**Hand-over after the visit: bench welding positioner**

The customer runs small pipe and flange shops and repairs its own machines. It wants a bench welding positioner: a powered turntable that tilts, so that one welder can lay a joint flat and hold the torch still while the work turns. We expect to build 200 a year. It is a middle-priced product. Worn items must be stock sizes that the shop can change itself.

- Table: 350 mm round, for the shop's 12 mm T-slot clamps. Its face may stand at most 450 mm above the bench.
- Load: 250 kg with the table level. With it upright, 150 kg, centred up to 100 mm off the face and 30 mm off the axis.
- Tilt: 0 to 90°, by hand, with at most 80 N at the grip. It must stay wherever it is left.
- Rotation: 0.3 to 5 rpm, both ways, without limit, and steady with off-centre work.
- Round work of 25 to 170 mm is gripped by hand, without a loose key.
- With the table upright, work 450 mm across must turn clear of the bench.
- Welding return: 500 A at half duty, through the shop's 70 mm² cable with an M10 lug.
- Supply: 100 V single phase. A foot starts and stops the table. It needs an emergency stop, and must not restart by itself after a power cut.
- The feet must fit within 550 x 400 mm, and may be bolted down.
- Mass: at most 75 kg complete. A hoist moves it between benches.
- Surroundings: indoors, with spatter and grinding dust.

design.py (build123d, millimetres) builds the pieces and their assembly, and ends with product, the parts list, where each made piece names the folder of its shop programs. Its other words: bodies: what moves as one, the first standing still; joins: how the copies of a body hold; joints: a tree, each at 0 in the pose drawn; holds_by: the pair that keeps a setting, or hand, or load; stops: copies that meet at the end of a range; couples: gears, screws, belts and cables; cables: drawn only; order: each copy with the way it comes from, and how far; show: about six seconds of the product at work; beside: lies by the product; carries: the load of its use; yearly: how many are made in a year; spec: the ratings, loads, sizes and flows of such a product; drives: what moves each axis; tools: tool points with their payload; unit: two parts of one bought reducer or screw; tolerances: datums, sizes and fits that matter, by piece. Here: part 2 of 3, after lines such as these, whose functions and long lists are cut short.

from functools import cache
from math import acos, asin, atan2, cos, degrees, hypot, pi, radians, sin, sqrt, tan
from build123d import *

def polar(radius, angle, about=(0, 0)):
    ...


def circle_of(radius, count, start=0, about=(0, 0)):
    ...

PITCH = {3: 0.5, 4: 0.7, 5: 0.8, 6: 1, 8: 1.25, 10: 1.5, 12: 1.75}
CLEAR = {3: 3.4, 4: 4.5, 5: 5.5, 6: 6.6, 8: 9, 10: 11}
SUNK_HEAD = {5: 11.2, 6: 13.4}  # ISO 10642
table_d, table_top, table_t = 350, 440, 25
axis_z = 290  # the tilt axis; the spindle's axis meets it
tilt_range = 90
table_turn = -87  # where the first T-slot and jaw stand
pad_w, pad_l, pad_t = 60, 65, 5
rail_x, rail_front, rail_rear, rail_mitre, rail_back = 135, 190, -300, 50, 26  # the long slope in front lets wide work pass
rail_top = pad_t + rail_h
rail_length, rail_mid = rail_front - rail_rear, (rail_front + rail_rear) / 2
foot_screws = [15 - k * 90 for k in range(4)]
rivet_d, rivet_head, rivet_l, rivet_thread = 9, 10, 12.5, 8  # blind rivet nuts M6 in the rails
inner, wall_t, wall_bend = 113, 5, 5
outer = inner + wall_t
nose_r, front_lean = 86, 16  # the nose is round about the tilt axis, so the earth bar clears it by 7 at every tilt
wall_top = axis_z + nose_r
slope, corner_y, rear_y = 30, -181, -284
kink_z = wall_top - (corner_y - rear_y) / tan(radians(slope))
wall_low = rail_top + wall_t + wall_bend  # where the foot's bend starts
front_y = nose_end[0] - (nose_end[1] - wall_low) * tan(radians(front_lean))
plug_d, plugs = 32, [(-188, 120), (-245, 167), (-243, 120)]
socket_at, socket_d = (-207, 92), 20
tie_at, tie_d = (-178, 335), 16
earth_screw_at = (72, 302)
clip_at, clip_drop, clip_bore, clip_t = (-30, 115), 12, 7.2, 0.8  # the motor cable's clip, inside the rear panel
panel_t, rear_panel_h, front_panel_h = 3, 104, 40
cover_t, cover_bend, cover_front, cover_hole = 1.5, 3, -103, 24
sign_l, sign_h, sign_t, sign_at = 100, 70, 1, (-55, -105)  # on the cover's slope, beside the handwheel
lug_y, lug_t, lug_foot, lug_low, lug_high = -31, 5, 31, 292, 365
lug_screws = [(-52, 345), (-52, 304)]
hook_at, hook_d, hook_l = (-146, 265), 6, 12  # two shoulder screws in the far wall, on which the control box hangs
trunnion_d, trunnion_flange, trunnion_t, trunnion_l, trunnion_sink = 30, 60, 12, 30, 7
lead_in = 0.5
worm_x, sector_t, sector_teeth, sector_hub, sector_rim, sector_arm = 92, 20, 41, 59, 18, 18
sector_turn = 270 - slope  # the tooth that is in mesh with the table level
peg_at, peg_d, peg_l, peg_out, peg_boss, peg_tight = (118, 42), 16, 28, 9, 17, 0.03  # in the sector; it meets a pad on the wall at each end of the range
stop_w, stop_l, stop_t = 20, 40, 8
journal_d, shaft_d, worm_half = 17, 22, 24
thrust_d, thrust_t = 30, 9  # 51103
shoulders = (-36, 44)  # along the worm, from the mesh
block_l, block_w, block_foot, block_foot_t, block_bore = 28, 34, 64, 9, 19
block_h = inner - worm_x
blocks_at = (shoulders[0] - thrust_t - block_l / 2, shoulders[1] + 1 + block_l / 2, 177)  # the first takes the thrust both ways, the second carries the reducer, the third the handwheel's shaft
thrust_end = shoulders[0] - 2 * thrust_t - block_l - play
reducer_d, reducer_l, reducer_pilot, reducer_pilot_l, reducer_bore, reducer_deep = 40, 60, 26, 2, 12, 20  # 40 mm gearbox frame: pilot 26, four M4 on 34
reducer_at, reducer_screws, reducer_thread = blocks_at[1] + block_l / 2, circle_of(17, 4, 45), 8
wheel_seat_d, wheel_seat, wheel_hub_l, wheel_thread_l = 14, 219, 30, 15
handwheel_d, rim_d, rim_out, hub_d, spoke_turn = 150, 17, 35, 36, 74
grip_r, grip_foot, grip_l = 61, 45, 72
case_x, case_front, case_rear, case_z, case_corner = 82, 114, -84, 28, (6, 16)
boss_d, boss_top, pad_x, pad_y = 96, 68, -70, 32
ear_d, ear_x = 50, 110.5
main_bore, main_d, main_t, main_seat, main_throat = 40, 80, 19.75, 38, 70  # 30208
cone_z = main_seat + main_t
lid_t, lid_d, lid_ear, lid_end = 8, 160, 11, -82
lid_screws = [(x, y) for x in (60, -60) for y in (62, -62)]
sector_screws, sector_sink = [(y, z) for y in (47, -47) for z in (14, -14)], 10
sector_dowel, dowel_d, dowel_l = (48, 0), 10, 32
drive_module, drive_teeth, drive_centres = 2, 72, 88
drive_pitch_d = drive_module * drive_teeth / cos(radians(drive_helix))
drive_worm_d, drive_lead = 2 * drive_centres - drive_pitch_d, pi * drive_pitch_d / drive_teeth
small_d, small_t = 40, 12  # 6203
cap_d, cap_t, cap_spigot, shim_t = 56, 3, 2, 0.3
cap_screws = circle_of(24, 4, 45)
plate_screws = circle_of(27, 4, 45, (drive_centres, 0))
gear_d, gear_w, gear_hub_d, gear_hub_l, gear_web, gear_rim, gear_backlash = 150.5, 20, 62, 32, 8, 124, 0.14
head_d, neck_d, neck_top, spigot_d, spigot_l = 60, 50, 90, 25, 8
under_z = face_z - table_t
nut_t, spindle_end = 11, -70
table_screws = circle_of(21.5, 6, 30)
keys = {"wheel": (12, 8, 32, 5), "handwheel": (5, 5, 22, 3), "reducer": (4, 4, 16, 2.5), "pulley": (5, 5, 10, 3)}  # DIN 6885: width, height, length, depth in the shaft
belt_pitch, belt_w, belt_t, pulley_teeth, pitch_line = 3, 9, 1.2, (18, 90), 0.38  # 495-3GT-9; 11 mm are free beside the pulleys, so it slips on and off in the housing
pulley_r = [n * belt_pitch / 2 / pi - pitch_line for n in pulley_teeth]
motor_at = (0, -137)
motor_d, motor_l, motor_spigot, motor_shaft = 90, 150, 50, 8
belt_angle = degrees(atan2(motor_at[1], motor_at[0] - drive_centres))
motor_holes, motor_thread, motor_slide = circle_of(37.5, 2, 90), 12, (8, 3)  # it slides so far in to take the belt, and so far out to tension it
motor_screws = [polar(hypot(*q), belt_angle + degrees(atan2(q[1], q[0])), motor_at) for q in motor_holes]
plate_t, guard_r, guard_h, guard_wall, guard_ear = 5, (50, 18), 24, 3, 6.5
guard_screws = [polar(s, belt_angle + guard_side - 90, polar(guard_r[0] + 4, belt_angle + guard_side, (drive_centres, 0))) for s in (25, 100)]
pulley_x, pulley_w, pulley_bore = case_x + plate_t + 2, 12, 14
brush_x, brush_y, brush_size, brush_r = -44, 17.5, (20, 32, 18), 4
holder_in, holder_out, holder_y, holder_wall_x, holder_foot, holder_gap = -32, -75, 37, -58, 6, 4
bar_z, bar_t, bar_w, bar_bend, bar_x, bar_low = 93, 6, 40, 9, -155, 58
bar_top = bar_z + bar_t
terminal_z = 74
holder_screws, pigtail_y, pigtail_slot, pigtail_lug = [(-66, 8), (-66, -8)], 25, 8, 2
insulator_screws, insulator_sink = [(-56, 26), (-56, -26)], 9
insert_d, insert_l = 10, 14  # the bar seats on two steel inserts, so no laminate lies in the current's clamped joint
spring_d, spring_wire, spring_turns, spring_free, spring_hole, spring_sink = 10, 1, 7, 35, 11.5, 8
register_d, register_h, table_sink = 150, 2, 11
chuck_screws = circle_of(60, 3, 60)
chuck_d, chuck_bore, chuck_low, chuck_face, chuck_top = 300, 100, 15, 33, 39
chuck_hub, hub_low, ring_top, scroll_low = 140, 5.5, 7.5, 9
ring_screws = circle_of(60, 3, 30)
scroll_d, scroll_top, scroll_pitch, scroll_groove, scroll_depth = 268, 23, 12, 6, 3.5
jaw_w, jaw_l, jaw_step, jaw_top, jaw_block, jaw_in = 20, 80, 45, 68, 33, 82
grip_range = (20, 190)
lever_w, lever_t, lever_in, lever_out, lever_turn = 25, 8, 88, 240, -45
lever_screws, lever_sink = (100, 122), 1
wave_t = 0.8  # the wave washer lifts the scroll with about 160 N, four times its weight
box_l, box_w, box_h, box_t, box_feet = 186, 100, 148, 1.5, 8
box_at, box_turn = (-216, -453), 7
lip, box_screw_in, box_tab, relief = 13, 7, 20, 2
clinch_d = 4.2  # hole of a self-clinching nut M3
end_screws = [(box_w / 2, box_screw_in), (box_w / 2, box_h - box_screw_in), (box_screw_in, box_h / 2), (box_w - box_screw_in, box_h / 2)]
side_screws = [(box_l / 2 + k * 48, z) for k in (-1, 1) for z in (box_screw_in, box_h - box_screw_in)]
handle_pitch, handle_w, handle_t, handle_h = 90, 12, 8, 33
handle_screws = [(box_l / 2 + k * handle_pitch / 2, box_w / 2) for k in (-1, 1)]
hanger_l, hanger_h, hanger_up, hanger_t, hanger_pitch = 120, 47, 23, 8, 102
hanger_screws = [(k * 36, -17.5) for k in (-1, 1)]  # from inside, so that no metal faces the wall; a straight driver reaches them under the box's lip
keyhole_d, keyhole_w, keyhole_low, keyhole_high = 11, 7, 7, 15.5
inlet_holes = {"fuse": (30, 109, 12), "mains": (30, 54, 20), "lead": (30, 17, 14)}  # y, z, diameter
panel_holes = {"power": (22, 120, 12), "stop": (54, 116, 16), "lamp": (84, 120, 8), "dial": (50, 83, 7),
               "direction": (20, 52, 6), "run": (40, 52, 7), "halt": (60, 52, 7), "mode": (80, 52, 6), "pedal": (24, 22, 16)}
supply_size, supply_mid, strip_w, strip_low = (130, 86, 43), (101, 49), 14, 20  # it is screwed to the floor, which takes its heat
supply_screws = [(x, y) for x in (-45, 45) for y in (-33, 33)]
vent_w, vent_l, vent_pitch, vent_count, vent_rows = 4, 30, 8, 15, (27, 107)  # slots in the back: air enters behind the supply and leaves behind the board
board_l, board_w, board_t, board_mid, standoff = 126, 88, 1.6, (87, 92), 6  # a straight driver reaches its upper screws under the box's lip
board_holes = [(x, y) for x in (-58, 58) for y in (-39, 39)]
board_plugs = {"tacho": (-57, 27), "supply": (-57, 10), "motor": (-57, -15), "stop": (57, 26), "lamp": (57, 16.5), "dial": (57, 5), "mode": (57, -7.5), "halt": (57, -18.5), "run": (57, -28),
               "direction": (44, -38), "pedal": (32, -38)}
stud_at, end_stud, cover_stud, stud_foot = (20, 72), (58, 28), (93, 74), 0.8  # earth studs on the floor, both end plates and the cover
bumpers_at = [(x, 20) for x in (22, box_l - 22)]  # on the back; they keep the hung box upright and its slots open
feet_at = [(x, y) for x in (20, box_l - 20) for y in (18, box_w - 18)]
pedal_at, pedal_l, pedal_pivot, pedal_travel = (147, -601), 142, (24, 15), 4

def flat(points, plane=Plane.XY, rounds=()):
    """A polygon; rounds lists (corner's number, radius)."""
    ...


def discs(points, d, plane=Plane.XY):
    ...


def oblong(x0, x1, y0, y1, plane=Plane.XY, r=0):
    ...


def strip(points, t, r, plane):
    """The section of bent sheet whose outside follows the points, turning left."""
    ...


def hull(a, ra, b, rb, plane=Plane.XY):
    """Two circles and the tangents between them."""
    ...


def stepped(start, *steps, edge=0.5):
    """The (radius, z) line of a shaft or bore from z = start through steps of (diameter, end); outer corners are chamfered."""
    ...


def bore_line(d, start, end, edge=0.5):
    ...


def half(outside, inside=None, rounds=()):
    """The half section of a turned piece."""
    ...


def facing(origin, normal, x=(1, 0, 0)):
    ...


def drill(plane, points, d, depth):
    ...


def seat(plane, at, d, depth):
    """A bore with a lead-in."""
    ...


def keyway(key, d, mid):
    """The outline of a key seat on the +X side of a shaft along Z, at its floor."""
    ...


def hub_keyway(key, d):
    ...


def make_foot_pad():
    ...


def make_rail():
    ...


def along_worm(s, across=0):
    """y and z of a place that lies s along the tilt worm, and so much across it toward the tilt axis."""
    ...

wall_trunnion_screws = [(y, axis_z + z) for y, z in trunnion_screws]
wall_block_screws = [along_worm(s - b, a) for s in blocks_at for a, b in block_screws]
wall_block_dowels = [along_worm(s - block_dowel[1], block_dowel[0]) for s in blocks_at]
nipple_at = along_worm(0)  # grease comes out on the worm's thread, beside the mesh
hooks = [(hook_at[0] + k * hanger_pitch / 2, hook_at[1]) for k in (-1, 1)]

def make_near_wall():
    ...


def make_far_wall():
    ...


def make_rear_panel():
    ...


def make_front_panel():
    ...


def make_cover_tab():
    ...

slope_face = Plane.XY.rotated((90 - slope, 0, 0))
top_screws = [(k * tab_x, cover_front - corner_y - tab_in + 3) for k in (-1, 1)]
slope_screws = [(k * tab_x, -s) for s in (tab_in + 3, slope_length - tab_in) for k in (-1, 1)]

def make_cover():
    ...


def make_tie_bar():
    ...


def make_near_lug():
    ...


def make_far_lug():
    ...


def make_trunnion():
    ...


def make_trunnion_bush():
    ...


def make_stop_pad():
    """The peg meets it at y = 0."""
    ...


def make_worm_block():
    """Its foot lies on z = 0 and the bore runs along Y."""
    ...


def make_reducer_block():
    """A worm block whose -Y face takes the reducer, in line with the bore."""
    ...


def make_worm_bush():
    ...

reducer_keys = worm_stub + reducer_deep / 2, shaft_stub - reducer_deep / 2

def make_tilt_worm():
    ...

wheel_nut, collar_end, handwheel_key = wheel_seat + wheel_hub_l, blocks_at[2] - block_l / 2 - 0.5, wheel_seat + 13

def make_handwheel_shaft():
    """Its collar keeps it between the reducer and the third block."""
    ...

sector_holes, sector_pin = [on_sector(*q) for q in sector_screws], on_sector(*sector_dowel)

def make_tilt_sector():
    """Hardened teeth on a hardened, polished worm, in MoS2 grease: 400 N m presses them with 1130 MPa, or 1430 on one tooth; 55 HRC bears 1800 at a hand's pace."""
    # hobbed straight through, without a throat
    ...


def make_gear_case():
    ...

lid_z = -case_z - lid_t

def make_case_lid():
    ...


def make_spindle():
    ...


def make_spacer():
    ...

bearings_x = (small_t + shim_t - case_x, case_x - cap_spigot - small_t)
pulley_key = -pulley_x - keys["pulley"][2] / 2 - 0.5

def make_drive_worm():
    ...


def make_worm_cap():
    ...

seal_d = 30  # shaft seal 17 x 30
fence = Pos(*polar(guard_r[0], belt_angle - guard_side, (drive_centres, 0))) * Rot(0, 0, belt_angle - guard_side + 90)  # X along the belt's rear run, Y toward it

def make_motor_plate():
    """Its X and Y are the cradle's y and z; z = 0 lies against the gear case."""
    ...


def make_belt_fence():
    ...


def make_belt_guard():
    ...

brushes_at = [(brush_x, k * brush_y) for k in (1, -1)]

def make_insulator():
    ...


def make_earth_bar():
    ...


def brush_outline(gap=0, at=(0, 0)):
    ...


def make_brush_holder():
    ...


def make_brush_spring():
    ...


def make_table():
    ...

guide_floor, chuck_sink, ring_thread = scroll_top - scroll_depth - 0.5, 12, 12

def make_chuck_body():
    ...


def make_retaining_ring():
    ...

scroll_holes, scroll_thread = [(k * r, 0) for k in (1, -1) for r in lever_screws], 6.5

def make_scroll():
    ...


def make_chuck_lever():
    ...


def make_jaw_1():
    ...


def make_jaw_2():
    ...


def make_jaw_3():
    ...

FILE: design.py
# ================================================================ control box
def end_tabs(faces):
    """Tabs at both ends of a panel, bent inward between reliefs. Each face is a plane at the middle of the panel's outside: X along the box, Y inward."""
    end = box_l / 2 - box_t
    for face in faces:
        for way in (1, -1):
            root = way * (end - 2 * box_t - 1.5)
            extrude(oblong(root, way * box_l, -1, box_t + 1, face), box_tab / 2 + relief, both=True, mode=Mode.SUBTRACT)
            extrude(strip([(root, 0), (way * end, 0), (way * end, lip)][::way], box_t, box_t, face), box_tab / 2, both=True)


supply_holes = [(supply_mid[0] + x, supply_mid[1] + y) for x, y in supply_screws]
standoffs_at = [(board_mid[0] + x, board_mid[1] + y) for x, y in board_holes]


def make_box_body():
    with BuildPart() as p:
        extrude(strip([(box_t, lip), (box_t, 0), (box_w, 0), (box_w, box_h), (box_t, box_h), (box_t, box_h - lip)], box_t, box_t, Plane.YZ.offset(box_t)), box_l - 2 * box_t, dir=(1, 0, 0))
        end_tabs([facing((box_l / 2, box_w / 2, 0), (0, -1, 0)), facing((box_l / 2, box_w / 2, box_h), (0, 1, 0)), facing((box_l / 2, box_w, box_h / 2), (0, 0, -1))])
        extrude(discs([q for q in end_screws if q[0] > lip], clinch_d, Plane.YZ), box_l, mode=Mode.SUBTRACT)
        drill(Plane.XZ, side_screws, clinch_d, 2 * box_t)
        drill(Plane.XY.offset(box_t), supply_holes, CLEAR[3], box_t)
        with BuildSketch(Plane.XZ.offset(box_t - box_w)):
            with Locations(*[(box_l / 2, z) for z in vent_rows]):
                with GridLocations(vent_pitch, 0, vent_count, 1):
                    SlotOverall(vent_l, vent_w, rotation=90)
        extrude(amount=-box_t, mode=Mode.SUBTRACT)
        drill(Plane.XY.offset(box_h), handle_screws, CLEAR[4], box_t)
        drill(Plane.XZ.offset(box_t - box_w), [(box_l / 2 + x, box_h + y) for x, y in hanger_screws], CLEAR[4], box_t)
    return p.part


def make_box_cover():
    with BuildPart() as p:
        extrude(oblong(box_t, box_l - box_t, 0, box_h, Plane.XZ), box_t, dir=(0, 1, 0))
        end_tabs([facing((box_l / 2, 0, box_h / 2), (0, 0, 1))])
        extrude(discs([q for q in end_screws if q[0] < lip], clinch_d, Plane.YZ), box_l, mode=Mode.SUBTRACT)
        drill(Plane.XZ, side_screws, CLEAR[3], box_t)
    return p.part


def end_plate(holes):
    """Its X and Y are the box's y and z."""
    with BuildPart() as p:
        extrude(oblong(0, box_w, 0, box_h, r=2 * box_t), box_t)
        drill(Plane.XY.offset(box_t), end_screws, CLEAR[3] + 0.2, box_t)
        for y, z, d in holes.values():
            drill(Plane.XY.offset(box_t), [(y, z)], d + 0.2, box_t)
    return p.part


def make_inlet_plate():
    return end_plate(inlet_holes)


def make_control_panel():
    return end_plate(panel_holes)


def make_hanger():
    with BuildPart() as p:
        with BuildSketch() as s:
            add(oblong(-hanger_l / 2, hanger_l / 2, hanger_up - hanger_h, hanger_up))
            chamfer(s.vertices().group_by(Axis.Y)[-1], 6)
            for x in (-hanger_pitch / 2, hanger_pitch / 2):
                add(discs([(x, keyhole_low)], keyhole_d), mode=Mode.SUBTRACT)
                SlotCenterPoint((x, (keyhole_low + keyhole_high) / 2), (x, keyhole_high), keyhole_w, mode=Mode.SUBTRACT)
        extrude(amount=hanger_t)
        drill(Plane.XY.offset(hanger_t), hanger_screws, 4, hanger_t)
    return p.part


def make_speed_board():
    with BuildPart() as p:
        extrude(oblong(-board_l / 2, board_l / 2, -board_w / 2, board_w / 2), board_t)
        drill(Plane.XY.offset(board_t), board_holes, 3.2, board_t)
    return p.part


# ================================================================ bought parts
def hexagon(across, plane=Plane.XY):
    return flat(circle_of(across / sqrt(3), 6), plane)


def shank(m, length, top=0):
    end = min(0.6, 0.12 * m)
    return [(m / 2 - end, -length), (m / 2, end - length), (m / 2, top)]


@cache
def cap_screw(m, length):
    d, key = {3: (5.5, 2.5), 4: (7, 3), 5: (8.5, 4), 6: (10, 5), 8: (13, 6), 10: (16, 8)}[m]
    with BuildPart() as p:
        revolve(half([*shank(m, length), (d / 2, 0), (d / 2, 0.9 * m), (d / 2 - 0.09 * m, m)]), Axis.Z)
        extrude(hexagon(key, Plane.XY.offset(m)), -0.55 * m, mode=Mode.SUBTRACT)
    return p.part


@cache
def sunk_screw(m, length):
    with BuildPart() as p:
        revolve(half([*shank(m, length, (m - SUNK_HEAD[m]) / 2), (SUNK_HEAD[m] / 2, 0)]), Axis.Z)
        extrude(hexagon(m - 2), -0.44 * m, mode=Mode.SUBTRACT)
    return p.part


@cache
def pan_screw(m, length):
    d, h = {3: (5.6, 2.4), 4: (8, 3.1)}[m]
    with BuildPart() as p:
        revolve(half([*shank(m, length), (d / 2, 0), (d / 2, h)], rounds=[(4, 0.55 * h)]), Axis.Z)
        for x, y in ((m / 2, 0.4), (0.4, m / 2)):
            extrude(oblong(-x, x, -y, y, Plane.XY.offset(h)), -0.6 * h, mode=Mode.SUBTRACT)
    return p.part


@cache
def nut(m, across, h):
    corner, edge = across / sqrt(3), min(0.062 * across, h / 4)
    with BuildPart() as p:
        extrude(hexagon(across), h)
        revolve(half([(across / 2, 0), (corner + 0.05, edge), (corner + 0.05, h - edge), (across / 2, h)], m and [(m / 2, 0), (m / 2, h)]), Axis.Z, mode=Mode.INTERSECT)
    return p.part


def hex_bolt(m, length, across, h):
    with BuildPart() as p:
        add(nut(0, across, h))
        revolve(half(shank(m, length)), Axis.Z)
    return p.part


@cache
def ring(bore, d, h, low=0):
    with BuildPart() as p:
        revolve(oblong(bore / 2, d / 2, low, low + h, Plane.XZ), Axis.Z)
    return p.part


def round_part(start, *steps, bore=0, edge=0.5):
    with BuildPart() as p:
        revolve(half(stepped(start, *steps, edge=edge), bore and [(bore / 2, start), (bore / 2, steps[-1][1])]), Axis.Z)
    return p.part


def dowel(d, length):
    return round_part(0, (d, length), edge=d / 10)


def key_for(key, d, mid):
    with BuildPart() as p:
        extrude(keyway(key, d, mid), keys[key][1])
    return p.part


def wheel_flank(z, u, way):
    """The point of the wheel's flank, in the slice at z, that meets the worm's thread u from the worm's axis."""
    r, pitch_r, rise, lean = hypot(u, z), drive_worm_d / 2, drive_lead / 2 / pi, tan(radians(20))
    side = rise * atan2(z, u) + way * (drive_lead / 4 + gear_backlash / 2 - (r - pitch_r) * lean)
    y = (u - pitch_r) / (rise * z / r**2 + way * lean * u / r)
    return polar(hypot(drive_centres - u, y), degrees(atan2(y, drive_centres - u) - (y - side) / (drive_pitch_d / 2)))


def make_worm_wheel():
    """The rim is throated and each gap curves round the worm, so the teeth touch along lines: 150 MPa at 45 N m, 210 at 90."""
    with BuildPart() as gap:
        for z in [k * (gear_w + 1) / 4 for k in range(-2, 3)]:
            root, tip = sqrt((drive_worm_d / 2 + 1.25 * drive_module) ** 2 - z**2), drive_centres - gear_d / 2
            left, right = ([wheel_flank(z, u, way) for u in (root, (root + tip) / 2, tip)] for way in (-1, 1))
            with BuildSketch(Plane.XY.offset(z)):
                with BuildLine():
                    ThreePointArc(*left)
                    Line(left[2], right[2])
                    ThreePointArc(*right[::-1])
                    Line(right[0], left[0])
                make_face()
        loft()
    side = [(main_bore / 2, gear_hub_l / 2 - 1), (main_bore / 2 + 1, gear_hub_l / 2), (gear_hub_d / 2, gear_hub_l / 2), (gear_hub_d / 2 + 1, gear_web / 2), (gear_rim / 2 - 1, gear_web / 2),
            (gear_rim / 2, gear_w / 2), (gear_d / 2, gear_w / 2)]
    to, w = hub_keyway("wheel", main_bore)
    with BuildPart() as p:
        with BuildSketch(Plane.XZ):
            add(flat([*side, *((r, -z) for r, z in side[::-1])], rounds=[(k, 3) for k in (3, 4, -4, -5)]))
            with Locations((drive_centres, 0)):
                Circle(drive_worm_d / 2 - drive_module, mode=Mode.SUBTRACT)
        revolve(axis=Axis.Z)
        with PolarLocations(0, drive_teeth, 180 / drive_teeth):
            add(gap.part, mode=Mode.SUBTRACT)
        extrude(oblong(0, to, -w / 2, w / 2), gear_hub_l, both=True, mode=Mode.SUBTRACT)
    return p.part


reducer_hub_d, reducer_room_d, reducer_end = 20, 32, 12


def make_reducer_case():
    """Its flange lies on z = 0; sun, planets and bearings stay undrawn."""
    with BuildPart() as p:
        add(round_part(-reducer_pilot_l, (reducer_pilot - 0.02, 0), (reducer_d, reducer_l), bore=reducer_hub_d + 0.1))
        drill(Plane.XY.offset(reducer_l - reducer_end), [(0, 0)], reducer_room_d, reducer_l - 2 * reducer_end)
        drill(facing((0, 0, 0), (0, 0, -1)), reducer_screws, 4, reducer_thread)
    return p.part


def reducer_hub(neck):
    to, w = hub_keyway("reducer", reducer_bore)
    with BuildPart() as p:
        add(round_part(reducer_end - reducer_l / 2 - neck + 0.1, (reducer_room_d - 1, -neck - 0.1), (reducer_hub_d, 0)))
        seat(Plane.XY, (0, 0), reducer_bore, reducer_deep + 1)
        extrude(oblong(0, to, -w / 2, w / 2), -reducer_deep - 1, mode=Mode.SUBTRACT)
    return p.part


def make_nylon_nut():
    with BuildPart() as p:
        add(nut(12, 18, 10.8))
        revolve(half([(8.45, 10.8), (8.45, 13.1), (7.2, 14.4)], [(6, 10.8), (6, 14.4)]), Axis.Z)
    return p.part


def make_nipple():
    with BuildPart() as p:
        revolve(half([*shank(6, wall_t), (3, 3), (2.2, 5.5), (3.25, 7), (3.25, 8), (2, 9.5)]), Axis.Z)
        extrude(hexagon(7), 3)
        drill(Plane.XY.offset(7), [(0, 0)], 2, 7 + wall_t)
    return p.part


def make_hook_screw():
    with BuildPart() as p:
        add(round_part(-9.5, (5, 0), (hook_d, hook_l), (10, hook_l + 4.5), edge=0.1))
        extrude(hexagon(3, Plane.XY.offset(hook_l + 4.5)), -2.5, mode=Mode.SUBTRACT)
    return p.part


def make_taper_cone():
    with BuildPart() as p:
        revolve(half([(26, 1.75), (33.7, 3), (37.2, 16), (28.5, main_t)], bore_line(main_bore, 1.75, main_t, 1)), Axis.Z)
    return p.part


def make_taper_cup():
    with BuildPart() as p:
        revolve(half(stepped(0, (main_d, 16), edge=1), [(33, 0), (37.3, 16)]), Axis.Z)
    return p.part


def lip_seal(bore, d, h):
    with BuildPart() as p:
        revolve(flat([(bore / 2, 0.5), (bore / 2 + 1.2, 0.5), (bore / 2 + 1.5, h - 1.5), (d / 2 - 1.5, h - 1.5), (d / 2 - 1.5, 0), (d / 2, 0), (d / 2, h), (bore / 2 + 0.5, h), (bore / 2, h - 1)], Plane.XZ), Axis.Z)
    return p.part


def make_wave_washer():
    """Six waves; it is drawn a tenth into the ring and the scroll, which squeeze it."""
    t, high = wave_t, scroll_low - ring_top + 0.2
    rims = [Edge.make_spline([(*polar(r, a), (high - t) * (1 + cos(radians(6 * a))) / 2 - 0.1) for a in range(0, 360, 10)], periodic=True) for r in (chuck_hub / 2 + 0.5, register_d / 2 - 0.5)]
    with BuildPart() as p:
        add(Solid.extrude(Face.make_surface_from_curves(*rims), (0, 0, t)))
    return p.part


def make_end_cover():
    with BuildPart() as p:
        revolve(half(stepped(0, (main_d, 10))), Axis.Z)
        drill(Plane.XY.offset(10), [(0, 0)], main_d - 4, 8)
    return p.part


def make_locknut():
    with BuildPart() as p:
        revolve(half([(29, -nut_t), (29, -2), (25, 0)], [(main_bore / 2, -nut_t), (main_bore / 2, 0)]), Axis.Z)
        with PolarLocations(29, 4):
            Box(5, 6, 2 * nut_t, mode=Mode.SUBTRACT)
    return p.part


def make_handwheel():
    """Three dished spokes."""
    rim_r = (handwheel_d - rim_d) / 2
    stations = [(hub_d / 2 - 6, 17, 10, 7), (30, 20, 9, 5.5), (48, 29, 8, 5), (rim_r - 1, rim_out - 0.5, 7.8, 4.5)]
    with BuildPart() as spoke:
        for r, z, wide, thick in stations:
            with BuildSketch(Plane.YZ.offset(r)):
                with Locations((0, z)):
                    Ellipse(wide, thick)
        loft()
    to, w = hub_keyway("handwheel", wheel_seat_d)
    foot = Plane.XY.offset(grip_foot)
    with BuildPart() as p:
        revolve(half(stepped(0, (hub_d, wheel_hub_l - 2), (hub_d - 8, wheel_hub_l), edge=1.5)), Axis.Z)
        with BuildSketch(Plane.XZ):
            with Locations(Pos(rim_r, rim_out) * Rot(0, 0, -90)):
                Circle(rim_d / 2)
        revolve(axis=Axis.Z)
        with PolarLocations(0, 3, spoke_turn):
            add(spoke.part)
        extrude(discs([polar(grip_r, spoke_turn)], 14, foot), -14)
        drill(foot, [polar(grip_r, spoke_turn)], 8, 12)
        drill(Plane.XY.offset(wheel_hub_l), [(0, 0)], wheel_seat_d, wheel_hub_l)
        extrude(oblong(0, to, -w / 2, w / 2), wheel_hub_l, mode=Mode.SUBTRACT)
    return p.part


def make_grip():
    with BuildPart() as p:
        with BuildSketch(Plane.XZ):
            with BuildLine():
                Polyline((6.5, 4), (6.5, 0), (4, 0), (4, -10), (0, -10), (0, grip_l))
                Spline((6.5, 4), (4, 17), (6.5, 31), (9, 47), (7, 63), (3.5, grip_l - 1.5))
                RadiusArc((3.5, grip_l - 1.5), (0, grip_l), -5)
            make_face()
        revolve(axis=Axis.Z)
    return p.part


def make_motor_stator():
    """The tachogenerator sits in the cap at its tail."""
    with BuildPart() as p:
        revolve(half(stepped(-motor_l, (70, 15 - motor_l), (motor_d - 2, 42 - motor_l), (motor_d, 0), (motor_spigot, 2), edge=1)), Axis.Z)
        extrude(discs([(0, 28 - motor_l)], 16, Plane.YZ), motor_d / 2 + 1, both=True)  # brush caps
        drill(Plane.XY.offset(-22), [(0, 0)], 59, 78)
        drill(Plane.XY.offset(2), [(0, 0)], motor_shaft + 0.1, motor_l - 8)
        drill(Plane.XY, motor_holes, 6, motor_thread)
    return p.part


def make_motor_rotor():
    with BuildPart() as p:
        revolve(half(stepped(11 - motor_l, (motor_shaft, -99.5), (58, -22.5), (motor_shaft, 19))), Axis.Z)
        extrude(oblong(motor_shaft / 2 - 0.5, motor_shaft, -motor_shaft, motor_shaft, Plane.XY.offset(8)), 20, mode=Mode.SUBTRACT)
    return p.part


def toothed_pulley(k):
    with BuildSketch() as s:
        Circle(pulley_r[k])
        with PolarLocations(pulley_r[k] - 0.3, pulley_teeth[k], 180 / pulley_teeth[k]):
            Circle(0.95, mode=Mode.SUBTRACT)
    return s.sketch


def make_motor_pulley():
    with BuildPart() as p:
        extrude(toothed_pulley(0), pulley_w)
        for low in (-0.5, pulley_w - 0.5):
            extrude(discs([(0, 0)], 22, Plane.XY.offset(low)), 1)
        drill(Plane.XY.offset(pulley_w + 1), [(0, 0)], motor_shaft, pulley_w + 2)
        extrude(discs([(0, pulley_w / 2)], 3, Plane.YZ), 12, mode=Mode.SUBTRACT)
    return p.part


def make_worm_pulley():
    to, w = hub_keyway("pulley", pulley_bore)
    with BuildPart() as p:
        extrude(toothed_pulley(1), -pulley_w)
        drill(Plane.XY, [(0, 0)], pulley_bore, pulley_w)
        extrude(oblong(0, to, -w / 2, w / 2), -pulley_w, mode=Mode.SUBTRACT)
    return p.part


def make_belt():
    with BuildPart() as p:
        extrude(hull((drive_centres, 0), pulley_r[1] + belt_t, motor_at, pulley_r[0] + belt_t), belt_w / 2, both=True)
        extrude(hull((drive_centres, 0), pulley_r[1], motor_at, pulley_r[0]), belt_w, both=True, mode=Mode.SUBTRACT)
    return p.part


def make_brush():
    with BuildPart() as p:
        extrude(brush_outline(), -brush_size[2])
    return p.part


palm_t, barrel_d, barrel_z, barrel_end = 4, 17, -4.5, -52


def make_cable_lug():
    """The palm lies on z = 0 and the barrel points to -Y."""
    with BuildPart() as p:
        extrude(hull((0, 0), 12, (0, -14), 9), palm_t)
        extrude(discs([(0, barrel_z)], barrel_d, Plane.XZ.offset(17)), -barrel_end - 17)
        drill(Plane.XY.offset(palm_t), [(0, 0)], 10.5, palm_t)
        drill(Plane.XZ.offset(-barrel_end), [(0, barrel_z)], 14.5, 24)
    return p.part


def make_lug_sleeve():
    with BuildPart() as p:
        revolve(half([(9.5, 0), (10.5, 3), (10.5, 26), (8.5, 38)], [(barrel_d / 2, 0), (barrel_d / 2, 29), (7.2, 31), (7.2, 38)]), Axis.Z)
    return p.part


def make_mains_plug():
    """The cord leaves at z = 0."""
    with BuildPart() as p:
        revolve(half([(5, 0), (6.5, 16), (14, 24), (14, 44)]), Axis.Z)
        for x in (-6.35, 6.35):
            extrude(oblong(x - 0.75, x + 0.75, 0, 6.3, Plane.XY.offset(44)), 17)
        extrude(discs([(0, -8.7)], 4.7, Plane.XY.offset(44)), 21)
    return p.part


def make_hole_plug():
    with BuildPart() as p:
        r, barb = plug_d / 2 - 0.1, -wall_t - 0.1
        revolve(half([(r - 0.3, barb - 3), (r + 0.5, barb - 0.4), (r + 0.5, barb), (r, barb), (r, 0), (r + 2, 0), (r + 2, 0.8), (r + 1.3, 1.5)]), Axis.Z)
        drill(Plane.XY, [(0, 0)], plug_d - 2.2, 2 * wall_t)
        with BuildSketch():
            with PolarLocations(r, 8):
                Rectangle(4, 6)
        extrude(amount=-2 * wall_t, mode=Mode.SUBTRACT)
    return p.part


def make_lead_bush():
    """It squeezes the cable and snaps into the plate."""
    r, barb = inlet_holes["lead"][2] / 2, -box_t - 0.1
    with BuildPart() as p:  # its clamping tongue is left out
        revolve(half([(r - 0.3, -7), (r + 0.5, barb - 0.4), (r + 0.5, barb), (r, barb), (r, 0), (9.5, 0), (9.5, 2), (9, 2.5)], [(5.6, -7), (5.6, 2.5)]), Axis.Z)
        with BuildSketch():
            with PolarLocations(r, 4):
                Rectangle(4, 3)
        extrude(amount=-7, mode=Mode.SUBTRACT)
    return p.part


def make_cable_clip():
    """Its tab lies on z = 0, and the cable runs along X."""
    eye = [(-clip_drop, clip_bore / 2 + clip_t)]
    with BuildPart() as p:
        extrude(oblong(-6, 6, -clip_drop, 5), 2 * clip_t)
        extrude(discs(eye, clip_bore + 2 * clip_t, Plane.YZ), 6, both=True)
        extrude(discs(eye, clip_bore, Plane.YZ), 6, both=True, mode=Mode.SUBTRACT)
        drill(Plane.XY.offset(2 * clip_t), [(0, 0)], 4.3, 2 * clip_t)
    return p.part


def make_sign():
    with BuildPart() as p:
        extrude(oblong(-sign_l / 2, sign_l / 2, -sign_h / 2, sign_h / 2, r=4), sign_t)
    return p.part


def make_rivet_nut():
    with BuildPart() as p:  # the fold under the rail's wall is left out
        revolve(half([(rivet_d / 2, -rivet_l), (rivet_d / 2, -lead_in), (rivet_head / 2, 0)], [(3, -rivet_l), (3, rivet_thread - rivet_l), (3.6, rivet_thread - rivet_l), (3.6, 0)]), Axis.Z)
    return p.part


def make_socket():
    return round_part(-12, (socket_d, 0), (27, 2), (18, 11))


plug_l = 30


def make_plug():
    with BuildPart() as p:
        revolve(half(stepped(2, (25, 13), (21, 16), (19, 24), edge=1)), Axis.Z)
        extrude(oblong(-11, 11, -6, 6, Plane.XY.offset(23), 2), plug_l - 23)  # cable clamp
        drill(Plane.XY.offset(11), [(0, 0)], 18, 10)
        with PolarLocations(12.8, 18):
            with Locations((0, 0, 7.5)):
                Cylinder(0.8, 12, mode=Mode.SUBTRACT)
    return p.part


def make_handle():
    x = (handle_pitch + handle_t) / 2
    with BuildPart() as p:
        extrude(strip([(x, 0), (x, handle_h), (-x, handle_h), (-x, 0)], handle_t, 6, Plane.XZ), handle_w / 2, both=True)
        fillet([e for e in p.edges() if abs(abs(e.center().Y) - handle_w / 2) < 0.01 and e.center().Z > 1], 1.5)
        drill(facing((0, 0, 0), (0, 0, -1)), [(k * handle_pitch / 2, 0) for k in (-1, 1)], 4, 10)
    return p.part


def rubber_pad(d, h):
    with BuildPart() as p:
        revolve(half([(0.42 * d, -h), (d / 2, 0)]), Axis.Z)
    return p.part


def make_supply():
    """It stands on z = 0; its terminal screws sit in the step along its -Y side, and face the box's cover."""
    length, wide, high = supply_size
    with BuildPart() as p:
        extrude(oblong(-length / 2, length / 2, -wide / 2, wide / 2), high)
        extrude(oblong(-length / 2, length / 2, -wide / 2, strip_w - wide / 2, Plane.XY.offset(strip_low)), high, mode=Mode.SUBTRACT)
        drill(facing((0, 0, 0), (0, 0, -1)), supply_screws, 3, 6)
    return p.part


# Panel parts: the panel's outer face is z = 0. Each has its body, its bush's thread, what stands out, and its nut.
def switch_body(d, w, length, deep, *outside):
    with BuildPart() as p:
        extrude(oblong(-w / 2, w / 2, -length / 2, length / 2, Plane.XY.offset(-box_t), 1), -deep)
        revolve(half(stepped(-box_t - 1, (d, 7), *outside, edge=0.4)), Axis.Z)
    return p.part


def make_potentiometer():
    with BuildPart() as p:
        add(switch_body(7, 24, 24, 12))
        drill(Plane.XY.offset(7), [(0, 0)], 6.05, 18)
    return p.part


knob_screw_z = 12


def make_knob():
    with BuildPart() as p:
        revolve(half(stepped(4, (30, 6), (20, 21), edge=0.8)), Axis.Z)
        drill(Plane.XY.offset(8), [(0, 0)], 15, 4)
        drill(Plane.XY.offset(17), [(0, 0)], 6.05, 13)
        extrude(discs([(0, knob_screw_z)], 3, Plane.YZ), 11, mode=Mode.SUBTRACT)
        with PolarLocations(10.6, 12, 15):
            with Locations((0, 0, 15)):
                Cylinder(1.4, 14, mode=Mode.SUBTRACT)
        with PolarLocations(13.5, 11, -60, 330):
            with Locations((0, 0, 6)):
                Box(3, 0.5, 0.6, mode=Mode.SUBTRACT)  # the dial's ticks
    return p.part


def make_gland():
    with BuildPart() as p:
        add(round_part(-8, (16, 5.5), (20.8, 17), (17, 22), bore=9.1))
        extrude(hexagon(20), 3.5)
        drill(Plane.XY.offset(4), [(0, 0)], 9.1, 5)
    return p.part


def pedal_plan(less=0, plane=Plane.XY):
    """Shaped like a sole: heel at y = 0."""
    with BuildSketch(plane) as s:
        with BuildLine():
            for k in (1, -1):
                ThreePointArc((k * (27 - less), less), (k * (39 - less), 0.6 * pedal_l), (k * (36 - less), pedal_l - less))
            Line((27 - less, less), (less - 27, less))
            Line((36 - less, pedal_l - less), (less - 36, pedal_l - less))
        make_face()
        fillet(s.vertices(), 17 - less)
    return s.sketch


def pedal_side(less=0, skirt=True):
    with BuildSketch(Plane.YZ) as s:
        with BuildLine():
            ThreePointArc((-2, 26 - less), (pedal_l / 2, 48 - less), (pedal_l + 2, 59 - less))
            Polyline((-2, 26 - less), *([(-2, 5), (pedal_pivot[0], 4.5), (pedal_l + 2, 14)] if skirt else [(-2, 0), (pedal_l + 2, 0)]), (pedal_l + 2, 59 - less))
        make_face()
    return s.sketch


def make_treadle():
    heel, instep = discs([(0, 2)], 88), discs([(0, 2)], 100)
    with BuildSketch() as pattern:  # long ribs under the sole, fine studs under the heel
        with Locations((0, pedal_l / 2)):
            with GridLocations(7.5, 0, 9, 1):
                Rectangle(4.5, pedal_l)
        add(instep, mode=Mode.SUBTRACT)
        with BuildSketch():
            with Locations((0, 26)):
                with GridLocations(6.5, 5, 9, 8):
                    Rectangle(4.5, 3.2)
            add(heel, mode=Mode.INTERSECT)
        add(pedal_plan(5), mode=Mode.INTERSECT)
        add((heel - discs([(0, 2)], 84)) & pedal_plan(5))
    with BuildPart() as tread:
        extrude(pattern.sketch, 70)
        extrude(pedal_side(-0.8), 50, both=True, mode=Mode.INTERSECT)
        extrude(pedal_side(1, False), 50, both=True, mode=Mode.SUBTRACT)
    with BuildPart() as room:
        extrude(pedal_plan(4.5), 70)
        extrude(pedal_side(3, False), 50, both=True, mode=Mode.INTERSECT)
    with BuildPart() as p:
        loft([pedal_plan(0), pedal_plan(2.5, Plane.XY.offset(65))])
        extrude(pedal_side(), 50, both=True, mode=Mode.INTERSECT)
        fillet(p.faces().sort_by(SortBy.AREA).filter_by(GeomType.CYLINDER)[-1].edges(), 2.5)
        add(room.part, mode=Mode.SUBTRACT)
        add(tread.part)
        extrude(discs([pedal_pivot], 5.1, Plane.YZ), 50, both=True, mode=Mode.SUBTRACT)
        extrude(oblong(-10, 10, pedal_l - 10, pedal_l + 2), 25, mode=Mode.SUBTRACT)
    return p.part


def make_pedal_base():
    with BuildPart() as p:
        extrude(pedal_plan(3), 3)
        extrude(hull((0, 8), 12, (0, -9), 7), 3)
        drill(Plane.XY.offset(3), [(0, -9)], 5, 3)
        extrude(oblong(-22, 22, 14, 40, r=4), 22)
        extrude(oblong(-24, 24, 60, pedal_l - 14, r=6), 32)  # switch housing
        extrude(discs([pedal_pivot], 5, Plane.YZ), 32, both=True)
        extrude(discs([(0, 12)], 17, Plane.XZ.offset(14 - pedal_l)), -26)
    return p.part


# ================================================================ where things stand
def at(origin, normal=(0, 0, 1), x=None):
    return Location(Plane(origin, x_dir=x, z_dir=normal))


def spots(place, points, z=0, down=False):
    return [place * Pos(*q, z) * Rot(180 * down, 0, 0) for q in points]


def side_at(x, y=0, z=0):
    """On a face that looks along the tilt axis: X and Y there are y and z."""
    return at((x, y, z), (1, 0, 0), (0, 1, 0))


cradle = Pos(0, 0, axis_z)
spindle = cradle * Rot(0, 0, table_turn)
table = Pos(0, 0, table_top) * Rot(0, 0, table_turn)
scroll = table * Rot(0, 0, lever_turn)
worm_way, worm_across = Vector(0, -cos(radians(slope)), sin(radians(slope))), Vector(0, sin(radians(slope)), cos(radians(slope)))
tilt_worm = at((worm_x, *along_worm(0)), worm_way, worm_across)
blocks = [at((inner, *along_worm(s)), (-1, 0, 0), worm_across) for s in blocks_at]
drive_worm = cradle * at((0, drive_centres, 0), (1, 0, 0), (0, -1, 0)) * Rot(0, 0, drive_teeth * table_turn % 360)
plate = cradle * side_at(-case_x)
motor = plate * Pos(*motor_at) * Rot(0, 0, belt_angle) * Rot(180, 0, 0)
cover = Pos(0, corner_y, wall_top)
box = Pos(*box_at, box_feet) * Rot(0, 0, box_turn)
behind = Pos(0, 0, -box_t) * Rot(180, 0, 0)
inlet_side, panel_side = box * side_at(0), box * side_at(box_l)
inlet = {name: inlet_side * Pos(y, z) * Rot(180, 0, 0) for name, (y, z, _) in inlet_holes.items()}
panel = {name: panel_side * Pos(y, z) for name, (y, z, _) in panel_holes.items()}
front, back = box * Location(Plane.XZ), box * Pos(0, box_w, 0) * Location(Plane.XZ)
studs = box * Pos(*stud_at, box_t), inlet_side * Pos(*end_stud, box_t), panel_side * Pos(*end_stud) * behind, front * Pos(*cover_stud) * behind
clip = at((clip_at[0], rear_y + panel_t, clip_at[1]), (0, 1, 0), (-1, 0, 0))
sector = cradle * side_at(worm_x) * Rot(0, 0, sector_turn)
board = back * Pos(*board_mid, box_t + standoff)
pedal = Pos(*pedal_at, 0)
wall_socket = at((-outer, *socket_at), (-1, 0, 0))
terminal = cradle * at((bar_x, 0, terminal_z), (-1, 0, 0), (0, -1, 0))
behind_bar = Pos(0, 0, -bar_t) * Rot(180, 0, 0)
hub_top = tilt_worm * Pos(0, 0, wheel_nut)
worm_tail, reducer = tilt_worm * Pos(0, 0, thrust_end) * Rot(180, 0, 0), tilt_worm * Pos(0, 0, reducer_at)
thrust_seats = [tilt_worm * Pos(0, 0, shoulders[0]) * Rot(180, 0, 0), tilt_worm * Pos(0, 0, thrust_end)]
lean = Vector(0, sin(radians(front_lean)), cos(radians(front_lean)))
mains_plug, welder_plug = at((-400, -640, 14), (-1, 0, 0), (0, 1, 0)), at((-126, 352, 15), (1, 3, 0))

if __name__ == "__main__":
    foot_pad, rail, cover_tab, trunnion, trunnion_bush, stop_pad = make_foot_pad(), make_rail(), make_cover_tab(), make_trunnion(), make_trunnion_bush(), make_stop_pad()
    worm_block, worm_bush, spacer, lever, cone, cup = make_worm_block(), make_worm_bush(), make_spacer(), make_chuck_lever(), make_taper_cone(), make_taper_cup()
    brush, brush_spring, hole_plug, socket, plug, rubber_foot = make_brush(), make_brush_spring(), make_hole_plug(), make_socket(), make_plug(), rubber_pad(16, box_feet)
    toggle, button, block_pin, rivet_nut, motor_screw = switch_body(6, 13, 13, 14, (3, 17)), switch_body(7, 10, 10, 15, (5, 12)), dowel(6, 14), make_rivet_nut(), hex_bolt(6, 16, 10, 4)
    weld_stud, clinch_nut = round_part(0, (9, stud_foot), (4, 8), edge=0.2), round_part(-0.9, (clinch_d, 0), (6.3, 1.5), bore=3, edge=0)
    hook_screw, bumper, reducer_key = make_hook_screw(), rubber_pad(20, hook_l), key_for("reducer", reducer_bore, 0)
    assembly = Compound(children=[
        *[Pos(x * rail_x, y, 0) * Rot(0, 0, a) * foot_pad for x in (-1, 1) for y, a in ((rail_front, 0), (rail_rear, 180))],  # Foot pad
        *[Pos(x * rail_x, rail_mid, pad_t) * rail for x in (-1, 1)],  # Rail
        Pos(-inner, 0, 0) * make_near_wall(),  # Near wall-1
        Pos(inner, 0, 0) * make_far_wall(),  # Far wall-1
        at((0, rear_y + panel_t, kink_z - rear_panel_h - 1), (0, -1, 0), (1, 0, 0)) * make_rear_panel(),  # Rear panel-1
        at(Vector(0, front_y, wall_low) + lean * 4, (0, -lean.Z, lean.Y), (1, 0, 0)) * make_front_panel(),  # Front panel-1
        *[q * cover_tab for q in spots(cover, top_screws) + spots(cover * Location(slope_face), slope_screws)],  # Cover tab
        *[Pos(k * rail_x, y, rail_top) * rivet_nut for k in (-1, 1) for y in foot_screws],  # Rivet nut
        *[q * cap_screw(6, 16) for q in spots(Pos(0, 0, rail_top + wall_t), [(k * rail_x, y) for k in (-1, 1) for y in foot_screws])],  # Foot screw
        side_at(0, *tie_at) * make_tie_bar(),  # Tie bar-1
        *[at((k * outer, *tie_at), (k, 0, 0)) * cap_screw(6, 16) for k in (-1, 1)],  # Tie screw
        cover * make_cover(),  # Cover-1
        cover * Location(slope_face) * Pos(*sign_at, cover_t) * make_sign(),  # Sign-1
        *[q * pan_screw(4, 6) for q in spots(cover, top_screws, cover_t) + spots(cover * Location(slope_face), slope_screws, cover_t)],  # Cover screw
        Pos(-outer, 0, 0) * make_near_lug(),  # Near lifting lug-1
        Pos(outer, 0, 0) * make_far_lug(),  # Far lifting lug-1
        *[at((k * (outer + lug_t), *q), (k, 0, 0)) * cap_screw(6, 16) for k in (-1, 1) for q in lug_screws],  # Lug screw
        *[at((k * inner, *q), (-k, 0, 0)) * nut(6, 10, 5.2) for k in (-1, 1) for q in lug_screws],  # Lug nut
        at((-outer - 1.6, *earth_screw_at), (-1, 0, 0)) * pan_screw(4, 6),  # Wall earth screw-1
        at((-outer, *earth_screw_at), (-1, 0, 0)) * ring(4.3, 12, 1.6),  # Wall earth washer-1
        *[at((-outer, *q), (-1, 0, 0)) * hole_plug for q in plugs],  # Hole plug
        wall_socket * socket,  # Motor socket-1
        wall_socket * plug,  # Motor plug-1
        clip * weld_stud,  # Clip stud-1
        clip * Pos(0, 0, stud_foot) * make_cable_clip(),  # Cable clip-1
        clip * Pos(0, 0, stud_foot + 2 * clip_t) * nut(4, 7, 3.2),  # Clip nut-1
        *[at((k * outer, 0, axis_z), (-k, 0, 0), (0, 1, 0)) * trunnion for k in (-1, 1)],  # Trunnion
        *[at((k * (outer + trunnion_t - trunnion_sink), *q), (k, 0, 0)) * cap_screw(5, 10) for k in (-1, 1) for q in wall_trunnion_screws],  # Trunnion screw
        *[sector * Rot(0, 0, -a) * Pos(*peg_at, block_h - stop_t) * Rot(0, 0, turn) * Pos(0, peg_d / 2) * stop_pad for a, turn in ((0, 0), (tilt_range, 180))],  # Stop pad
        *[side_at(outer, *q) * hook_screw for q in hooks],  # Hook screw
        side_at(outer, *nipple_at) * make_nipple(),  # Grease nipple-1
        *[q * worm_block for q in blocks[::2]],  # Worm block
        blocks[1] * make_reducer_block(),  # Reducer block-1
        *[tilt_worm * Pos(0, 0, s) * worm_bush for s in blocks_at],  # Worm bush
        *[side_at(outer, *q) * cap_screw(8, 14) for q in wall_block_screws],  # Block screw
        *[side_at(inner - block_foot_t, *q) * block_pin for q in wall_block_dowels],  # Block dowel
        tilt_worm * make_tilt_worm(),  # Tilt worm-1
        *[q * ring(journal_d, thrust_d, 6.2) for q in thrust_seats],  # Thrust bearing shaft washer
        *[q * ring(journal_d + 1, thrust_d, thrust_t - 6.2, 6.2) for q in thrust_seats],  # Thrust bearing housing washer
        worm_tail * ring(13, 24, 2.5),  # Thrust washer-1
        worm_tail * Pos(0, 0, 2.5) * make_nylon_nut(),  # Thrust nut-1
        reducer * make_reducer_case(),  # Reducer case-1
        reducer * Pos(0, 0, -reducer_pilot_l) * Rot(180, 0, 0) * reducer_hub(reducer_end + reducer_pilot_l),  # Reducer output-1
        reducer * Pos(0, 0, reducer_l) * reducer_hub(reducer_end),  # Reducer input-1
        *[q * cap_screw(4, 35) for q in spots(reducer, reducer_screws, -block_l, True)],  # Reducer screw
        *[tilt_worm * Pos(0, 0, s) * reducer_key for s in reducer_keys],  # Reducer key
        tilt_worm * make_handwheel_shaft(),  # Handwheel shaft-1
        tilt_worm * key_for("handwheel", wheel_seat_d, handwheel_key),  # Handwheel key-1
        tilt_worm * Pos(0, 0, wheel_seat) * make_handwheel(),  # Handwheel-1
        tilt_worm * Pos(*polar(grip_r, spoke_turn), wheel_seat + grip_foot) * make_grip(),  # Grip-1
        hub_top * ring(13, 24, 2.5),  # Handwheel washer-1
        hub_top * Pos(0, 0, 2.5) * nut(12, 18, 10.8),  # Handwheel nut-1
        cradle * make_gear_case(),  # Gear case-1
        *[cradle * at((k * ear_x, 0, 0), (-k, 0, 0)) * trunnion_bush for k in (-1, 1)],  # Trunnion bush

        cradle * make_case_lid(),  # Case lid-1
        *[q * cap_screw(8, 20) for q in spots(cradle, lid_screws, lid_z, True)],  # Lid screw
        cradle * Pos(0, 0, lid_end) * make_end_cover(),  # End cover-1
        sector * make_tilt_sector(),  # Tilt sector-1
        *[q * cap_screw(8, 20) for q in spots(sector, sector_holes, sector_t / 2 - sector_sink)],  # Sector screw
        sector * Pos(*sector_pin, sector_t / 2 - dowel_l) * dowel(dowel_d, dowel_l),  # Sector dowel-1
        sector * Pos(*peg_at, sector_t / 2 + peg_out - peg_l) * dowel(peg_d, peg_l),  # Stop peg-1
        spindle * make_spindle(),  # Spindle-1
        *[cradle * Rot(a, 0, 0) * Pos(0, 0, main_seat) * cone for a in (0, 180)],  # Spindle bearing cone
        *[cradle * Rot(a, 0, 0) * Pos(0, 0, main_seat) * cup for a in (0, 180)],  # Spindle bearing cup
        cradle * Pos(0, 0, boss_top - 8.5) * lip_seal(neck_d, main_d, 8),  # Spindle seal-1
        *[spindle * Rot(a, 0, 0) * Pos(0, 0, gear_hub_l / 2) * spacer for a in (0, 180)],  # Spacer
        spindle * key_for("wheel", main_bore, 0),  # Wheel key-1
        spindle * make_worm_wheel(),  # Worm wheel-1
        spindle * Pos(0, 0, -cone_z) * make_locknut(),  # Locknut-1
        drive_worm * make_drive_worm(),  # Drive worm-1
        *[drive_worm * Pos(0, 0, x) * ring(journal_d, 24.4, small_t) for x in (-case_x, bearings_x[1])],  # Worm bearing inner ring
        *[drive_worm * Pos(0, 0, x) * ring(25.4, small_d, small_t) for x in (-case_x, bearings_x[1])],  # Worm bearing outer ring
        drive_worm * ring(journal_d + 0.1, 24, shim_t, small_t - case_x),  # Worm shim-1
        cradle * at((case_x, drive_centres, 0), (-1, 0, 0), (0, 1, 0)) * make_worm_cap(),  # Worm cap-1
        *[q * cap_screw(4, 12) for q in spots(cradle * side_at(case_x + cap_t, drive_centres), cap_screws)],  # Cap screw
        plate * make_motor_plate(),  # Motor plate-1
        plate * fence * Pos(0, 0, -plate_t) * Rot(-90, 0, 0) * make_belt_fence(),  # Belt fence-1
        plate * Pos(drive_centres, 0, -1) * Rot(180, 0, 0) * lip_seal(journal_d, seal_d, 4),  # Worm seal-1
        *[q * sunk_screw(5, 12) for q in spots(plate, plate_screws, -plate_t, True)],  # Plate screw
        motor * make_motor_stator(),  # Motor stator-1
        motor * make_motor_rotor(),  # Motor rotor-1
        *[q * ring(6.4, 12, 1.6) for q in spots(plate, motor_screws, -plate_t, True)],  # Motor washer
        *[q * motor_screw for q in spots(plate, motor_screws, -plate_t - 1.6, True)],  # Motor screw
        motor * Pos(0, 0, pulley_x - case_x) * make_motor_pulley(),  # Motor pulley-1
        motor * at((motor_shaft / 2 + 2.5, 0, pulley_x - case_x + pulley_w / 2), (1, 0, 0)) * round_part(-3, (3, 0), edge=0.3),  # Pulley set screw-1
        drive_worm * key_for("pulley", pulley_bore, pulley_key),  # Pulley key-1
        drive_worm * Pos(0, 0, -pulley_x) * make_worm_pulley(),  # Worm pulley-1
        drive_worm * Pos(0, 0, -pulley_x - pulley_w - 1.5) * ring(4.3, 20, 1.5),  # Pulley washer-1
        drive_worm * Pos(0, 0, -pulley_x - pulley_w - 1.5) * Rot(180, 0, 0) * cap_screw(4, 12),  # Pulley screw-1
        cradle * side_at(-pulley_x - pulley_w / 2) * make_belt(),  # Belt-1
        plate * Pos(0, 0, -plate_t) * make_belt_guard(),  # Belt guard-1
        *[q * cap_screw(4, 12) for q in spots(plate, guard_screws)],  # Guard screw
        cradle * Pos(0, 0, boss_top) * make_insulator(),  # Insulator-1
        *[q * cap_screw(5, 25) for q in spots(cradle, insulator_screws, bar_z - insulator_sink)],  # Insulator screw
        *[q * ring(6, insert_d, insert_l) for q in spots(cradle, holder_screws, bar_z - insert_l)],  # Insert
        cradle * make_earth_bar(),  # Earth bar-1
        cradle * Pos(0, 0, bar_top) * make_brush_holder(),  # Brush holder-1
        *[q * ring(6.4, 13, pigtail_lug) for q in spots(cradle, holder_screws, bar_top + holder_foot)],  # Pigtail lug
        *[q * cap_screw(6, 25) for q in spots(cradle, holder_screws, bar_top + holder_foot + pigtail_lug)],  # Holder screw
        *[q * brush_spring for q in spots(cradle, brushes_at, bar_z - spring_sink)],  # Brush spring
        *[q * brush for q in spots(cradle, brushes_at, under_z)],  # Carbon brush
        terminal * make_cable_lug(),  # Cable lug-1
        terminal * at((0, -23, barrel_z), (0, -1, 0)) * make_lug_sleeve(),  # Lug sleeve-1
        terminal * Pos(0, 0, palm_t) * ring(10.5, 20, 2),  # Terminal washer-1
        terminal * behind_bar * ring(10.5, 23, 2.5),  # Terminal spring washer-1
        terminal * behind_bar * Pos(0, 0, 2.5) * nut(10, 16, 8.4),  # Terminal nut-1
        terminal * Pos(0, 0, palm_t + 2) * hex_bolt(10, 25, 16, 6.4),  # Terminal bolt-1
        table * make_table(),  # Table-1
        *[q * cap_screw(8, 30) for q in spots(table, table_screws, -table_sink)],  # Table screw
        table * make_retaining_ring(),  # Retaining ring-1
        *[q * sunk_screw(6, 16) for q in spots(table, ring_screws, -register_h, True)],  # Ring screw
        table * make_chuck_body(),  # Chuck body-1
        *[q * cap_screw(8, 35) for q in spots(table, chuck_screws, chuck_face - chuck_sink)],  # Chuck screw
        table * Pos(0, 0, ring_top) * make_wave_washer(),  # Wave washer-1
        scroll * make_scroll(),  # Scroll-1
        *[scroll * Rot(0, 0, a) * Pos(0, 0, scroll_low - lever_t) * lever for a in (0, 180)],  # Chuck lever
        *[q * sunk_screw(5, 12) for q in spots(scroll, scroll_holes, scroll_low - lever_t + lever_sink, True)],  # Lever screw
        table * Pos(jaw_in, 0, 0) * make_jaw_1(),  # First jaw-1
        table * Rot(0, 0, 120) * Pos(jaw_in, 0, 0) * make_jaw_2(),  # Second jaw-1
        table * Rot(0, 0, 240) * Pos(jaw_in, 0, 0) * make_jaw_3(),  # Third jaw-1
        box * make_box_body(),  # Box body-1
        back * Pos(box_l / 2, box_h, -hanger_t) * make_hanger(),  # Hanger-1
        *[q * cap_screw(4, 8) for q in spots(back * Pos(box_l / 2, box_h, 0), hanger_screws, box_t)],  # Hanger screw
        box * make_box_cover(),  # Box cover-1
        inlet_side * make_inlet_plate(),  # Inlet plate-1
        panel_side * Pos(0, 0, -box_t) * make_control_panel(),  # Control panel-1
        *[q * pan_screw(3, 5) for q in spots(front, side_screws) + spots(inlet_side, end_screws, 0, True) + spots(panel_side, end_screws)],  # Box screw
        *[q * clinch_nut for q in spots(front, side_screws, -2 * box_t, True) + spots(inlet_side, end_screws, 2 * box_t) + spots(panel_side, end_screws, -2 * box_t, True)],  # Clinch nut
        *[q * rubber_foot for q in spots(box, feet_at)],  # Rubber foot
        box * Pos(box_l / 2, box_w / 2, box_h) * make_handle(),  # Handle-1
        *[q * cap_screw(4, 8) for q in spots(box, handle_screws, box_h - box_t, True)],  # Handle screw
        *[q * bumper for q in spots(back, bumpers_at)],  # Bumper
        box * Pos(*supply_mid, box_t) * make_supply(),  # Power supply-1
        *[q * pan_screw(3, 6) for q in spots(box, supply_holes, 0, True)],  # Supply screw
        *[q * weld_stud for q in studs],  # Earth stud
        *[q * Pos(0, 0, stud_foot) * ring(4.3, 9, 0.8) for q in studs],  # Earth ring terminal
        *[q * Pos(0, 0, stud_foot + 0.8) * nut(4, 7, 3.2) for q in studs],  # Earth nut
        *[q * ring(3, 6, standoff) for q in spots(back, standoffs_at, box_t)],  # Standoff
        board * make_speed_board(),  # Speed board-1
        *[q * pan_screw(3, 6) for q in spots(board, board_holes, board_t)],  # Board screw
        inlet["mains"] * socket,  # Mains socket-1
        *[q * nut(socket_d, 23, 3) for q in (inlet["mains"] * behind, wall_socket * Pos(0, 0, -wall_t - 3))],  # Socket nut
        inlet["mains"] * plug,  # Mains connector-1
        inlet["fuse"] * round_part(-32, (10, -11), (12, 0), (19, 4), (14, 16), edge=0.8),  # Fuse holder-1
        inlet["fuse"] * behind * nut(12, 15, 3),  # Fuse nut-1
        inlet["lead"] * make_lead_bush(),  # Lead bush-1
        panel["power"] * switch_body(12, 20, 30, 24, (5, 24)),  # Power switch-1
        panel["power"] * nut(12, 15, 3),  # Power switch nut-1
        panel["lamp"] * round_part(-22, (8, 0), (11, 2), (7, 5)),  # Pilot lamp-1
        panel["lamp"] * behind * nut(8, 11, 3),  # Lamp nut-1
        panel["stop"] * round_part(-28, (15, -12), (16, 0), (20, 8), (12, 12), (30, 20), edge=1.5),  # Stop button-1
        panel["stop"] * behind * nut(16, 19, 4),  # Stop button nut-1
        panel["dial"] * make_potentiometer(),  # Speed potentiometer-1
        panel["dial"] * round_part(-11, (6, 17)),  # Potentiometer shaft-1
        *[panel[name] * nut(7, 10, 2) for name in ("dial", "run", "halt")],  # Panel nut
        panel["dial"] * make_knob(),  # Speed knob-1
        panel["dial"] * at((9, 0, knob_screw_z), (1, 0, 0)) * round_part(-6, (3, 0), edge=0.3),  # Knob set screw-1
        panel["direction"] * toggle,  # Direction switch-1
        panel["mode"] * toggle,  # Mode switch-1
        *[panel[name] * nut(6, 8, 1.6) for name in ("direction", "mode")],  # Toggle nut
        panel["run"] * button,  # Run button-1
        panel["halt"] * button,  # Halt button-1
        panel["pedal"] * make_gland(),  # Pedal gland-1
        panel["pedal"] * behind * nut(16, 20, 4),  # Gland nut-1
        mains_plug * make_mains_plug(),  # Mains plug-1
        welder_plug * round_part(0, (20, 25), (30, 85), (13, 107), edge=1.5),  # Welder plug-1
        pedal * make_pedal_base(),  # Pedal base-1
        pedal * make_treadle(),  # Pedal treadle-1
    ])


# ================================================================ the product
BLUE, BLACK, CHARCOAL = "#2b9bd8 paint", "#18181a paint", "#33363d paint"
S235, DC01, C45, IRON, CASE = "mild steel S235", "steel DC01", "steel C45", "cast iron", "case-hardening steel 16MnCr5"
point = lambda place, x=0, y=0, z=0: [round(v, 2) for v in (place * Pos(x, y, z)).position]
way = lambda place, x=0, y=0, z=1: [round(v, 5) for v in (place * Pos(x, y, z)).position - place.position]
copies = lambda name, count, first=1: [f"{name}-{k}" for k in range(first, first + count)]


def thread(d, start, end, male=False, pitch=None):
    ends = [q if isinstance(q, (list, tuple)) else (0, 0, q) for q in (start, end)]
    return {"male": male, "d": d, "pitch": pitch or PITCH[d], "from": list(ends[0]), "to": list(ends[1])}


def made(name, material, finish, **more):
    return name, {"folder": name.lower().replace(" ", "_"), "material": material, "finish": finish, **more}


def bought(name, what, finish=None, material=None, grams=None, *threads, **more):
    return name, {k: v for k, v in dict(bought=what, finish=finish, material=material, grams=grams, threads=list(threads), **more).items() if v}


def panel_nut(name, d, pitch, h):
    return bought(name, f"panel nut M{d}x{pitch}", "nickel", "brass", None, thread(d, 0, h, pitch=pitch))


def put(names, side=None, travel=40, **more):
    return {"put": [names] if isinstance(names, str) else names, **({"from": list(side), "travel": travel} if side else {}), **more}


def group(name, *steps):
    return {"group": name, "steps": list(steps)}


def cable(d, finish, points, first=None, last=None, bodies="frame"):
    """A smooth run through the points; first and last are its directions at the ends."""
    points = [Vector(q) for q in points]
    legs = [b - a for a, b in zip(points, points[1:])]
    ways = [Vector(first or legs[0]), *(a / a.dot(a) + b / b.dot(b) for a, b in zip(legs, legs[1:])), Vector(last or legs[-1])]
    bodies = [bodies] * len(points) if isinstance(bodies, str) else bodies
    return {"d": d, "finish": finish, "through": [[b, [round(v, 2) for v in q], [round(v, 4) for v in w.normalized()]] for b, q, w in zip(bodies, points, ways)]}


def in_box(*points):
    return [point(box, *q) for q in points]


def on_board(name, across=0):
    """Where a lead meets its connector, in the box's coordinates."""
    x, y = board_plugs[name]
    return board_mid[0] + x, box_w - box_t - standoff - board_t - 7, board_mid[1] + y + across


def behind_panel(name, deep, y=0, z=0):
    return box_l - deep, panel_holes[name][0] + y, panel_holes[name][1] + z


def box_wire(d, colour, first, last, *points):
    return cable(d, f"{colour} plastic", in_box(*points), way(box, *first), way(box, *last))


def panel_lead(name, deep, *via):
    return box_wire(2, "grey", MX, PY, behind_panel(name, deep), *via, on_board(name))


UP, DOWN, NEAR, FAR = (0, 0, 1), (0, 0, -1), (-1, 0, 0), (1, 0, 0)
OUT, IN, OVER_SLOPE = tuple(worm_way), tuple(-worm_way), tuple(worm_across)
BOX_X, BOX_MX, BOX_Y, BOX_MY = way(box, 1, 0, 0), way(box, -1, 0, 0), way(box, 0, 1, 0), way(box, 0, -1, 0)
MOTOR, PEDAL = "brushed DC motor 24 V 180 W 1800 rpm 0.95 N m, with suppressor and AC tachogenerator, 48 cycles a turn", "foot switch, die-cast, momentary, changeover contact, 24 V 3 A, with return spring"
DIAL = "potentiometer 4.7 k 0.5 W, 6 mm shaft, 270 degrees"
REDUCER = "planetary gearbox 3:1, 40 mm frame, keyed hollow shafts 12 mm, 18 N m"
BLOCKS = ("Worm block-1", "Reducer block-1", "Worm block-2")
JAWS = ("First jaw", "Second jaw", "Third jaw")
jaw_range = [d / 2 - jaw_in for d in grip_range]
jaw_rate = -scroll_pitch / 360
MX, PX, PY = NEAR, FAR, (0, 1, 0)
strip_y = supply_mid[1] - supply_size[1] / 2 + strip_w / 2
strip_at = {name: (x, strip_y, box_t + strip_low) for name, x in (("24 V", 46), ("0 V", 56), ("earth", 122), ("N", 134), ("L", 146))}
return_x, return_z = bar_x - barrel_z, axis_z + terminal_z + barrel_end
foot_z = axis_z + bar_top + holder_foot
socket_threads = thread(socket_d, 0, -12, True, 1), thread(18, 2, 11, True, 1)

product = {
    "name": "Bench welding positioner, 350 mm tilting turntable",
    "yearly": 200,
    "pieces": dict([
        *(made(name, S235, BLUE) for name in ("Foot pad", "Rail", "Near wall", "Far wall", "Rear panel", "Front panel", "Cover tab", "Stop pad", "Near lifting lug", "Far lifting lug")),
        made("Cover", DC01, BLUE),
        *(made(name, C45, "blackened steel") for name in ("Tie bar", "Trunnion", "Worm block", "Reducer block", "Handwheel shaft", "Tilt sector", "Spacer", "Worm cap", "Retaining ring", "Scroll")),
        made("Spindle", C45, "blackened steel", threads=[thread(main_bore, spindle_end, 1 - cone_z, True, 1.5)]),
        bought("Trunnion bush", "flanged composite bush ISO 3547, 30 x 34 x 26, flange 42 x 2, steel with a PTFE lining on sintered bronze", "bronze", "steel"),
        bought("Worm bush", "composite bush ISO 3547, 17 x 19 x 20, steel with a PTFE lining on sintered bronze", "bronze", "steel"),
        *(made(name, CASE, "polished steel") for name in ("Tilt worm", "Drive worm")),
        *(made(name, IRON, BLACK) for name in ("Gear case", "Case lid")),
        *(made(name, S235, BLACK) for name in ("Motor plate", "Belt fence")),
        made("Belt guard", "aluminium A356", "#c9c9cf aluminium"),
        made("Insulator", "phenolic laminate", "#3a2a28 plastic"),
        made("Earth bar", "copper", "#7d6f6c copper"),
        made("Brush holder", "brass C360", "#2e2a28 brass"),
        made("Brush spring", "stainless steel 304", "stainless steel"),
        *(made(name, IRON, "#5d5960 steel") for name in ("Table", "Chuck body")),
        made("Chuck lever", S235, "blackened steel"),
        *(made(name, C45, "#5d5960 steel") for name in JAWS),
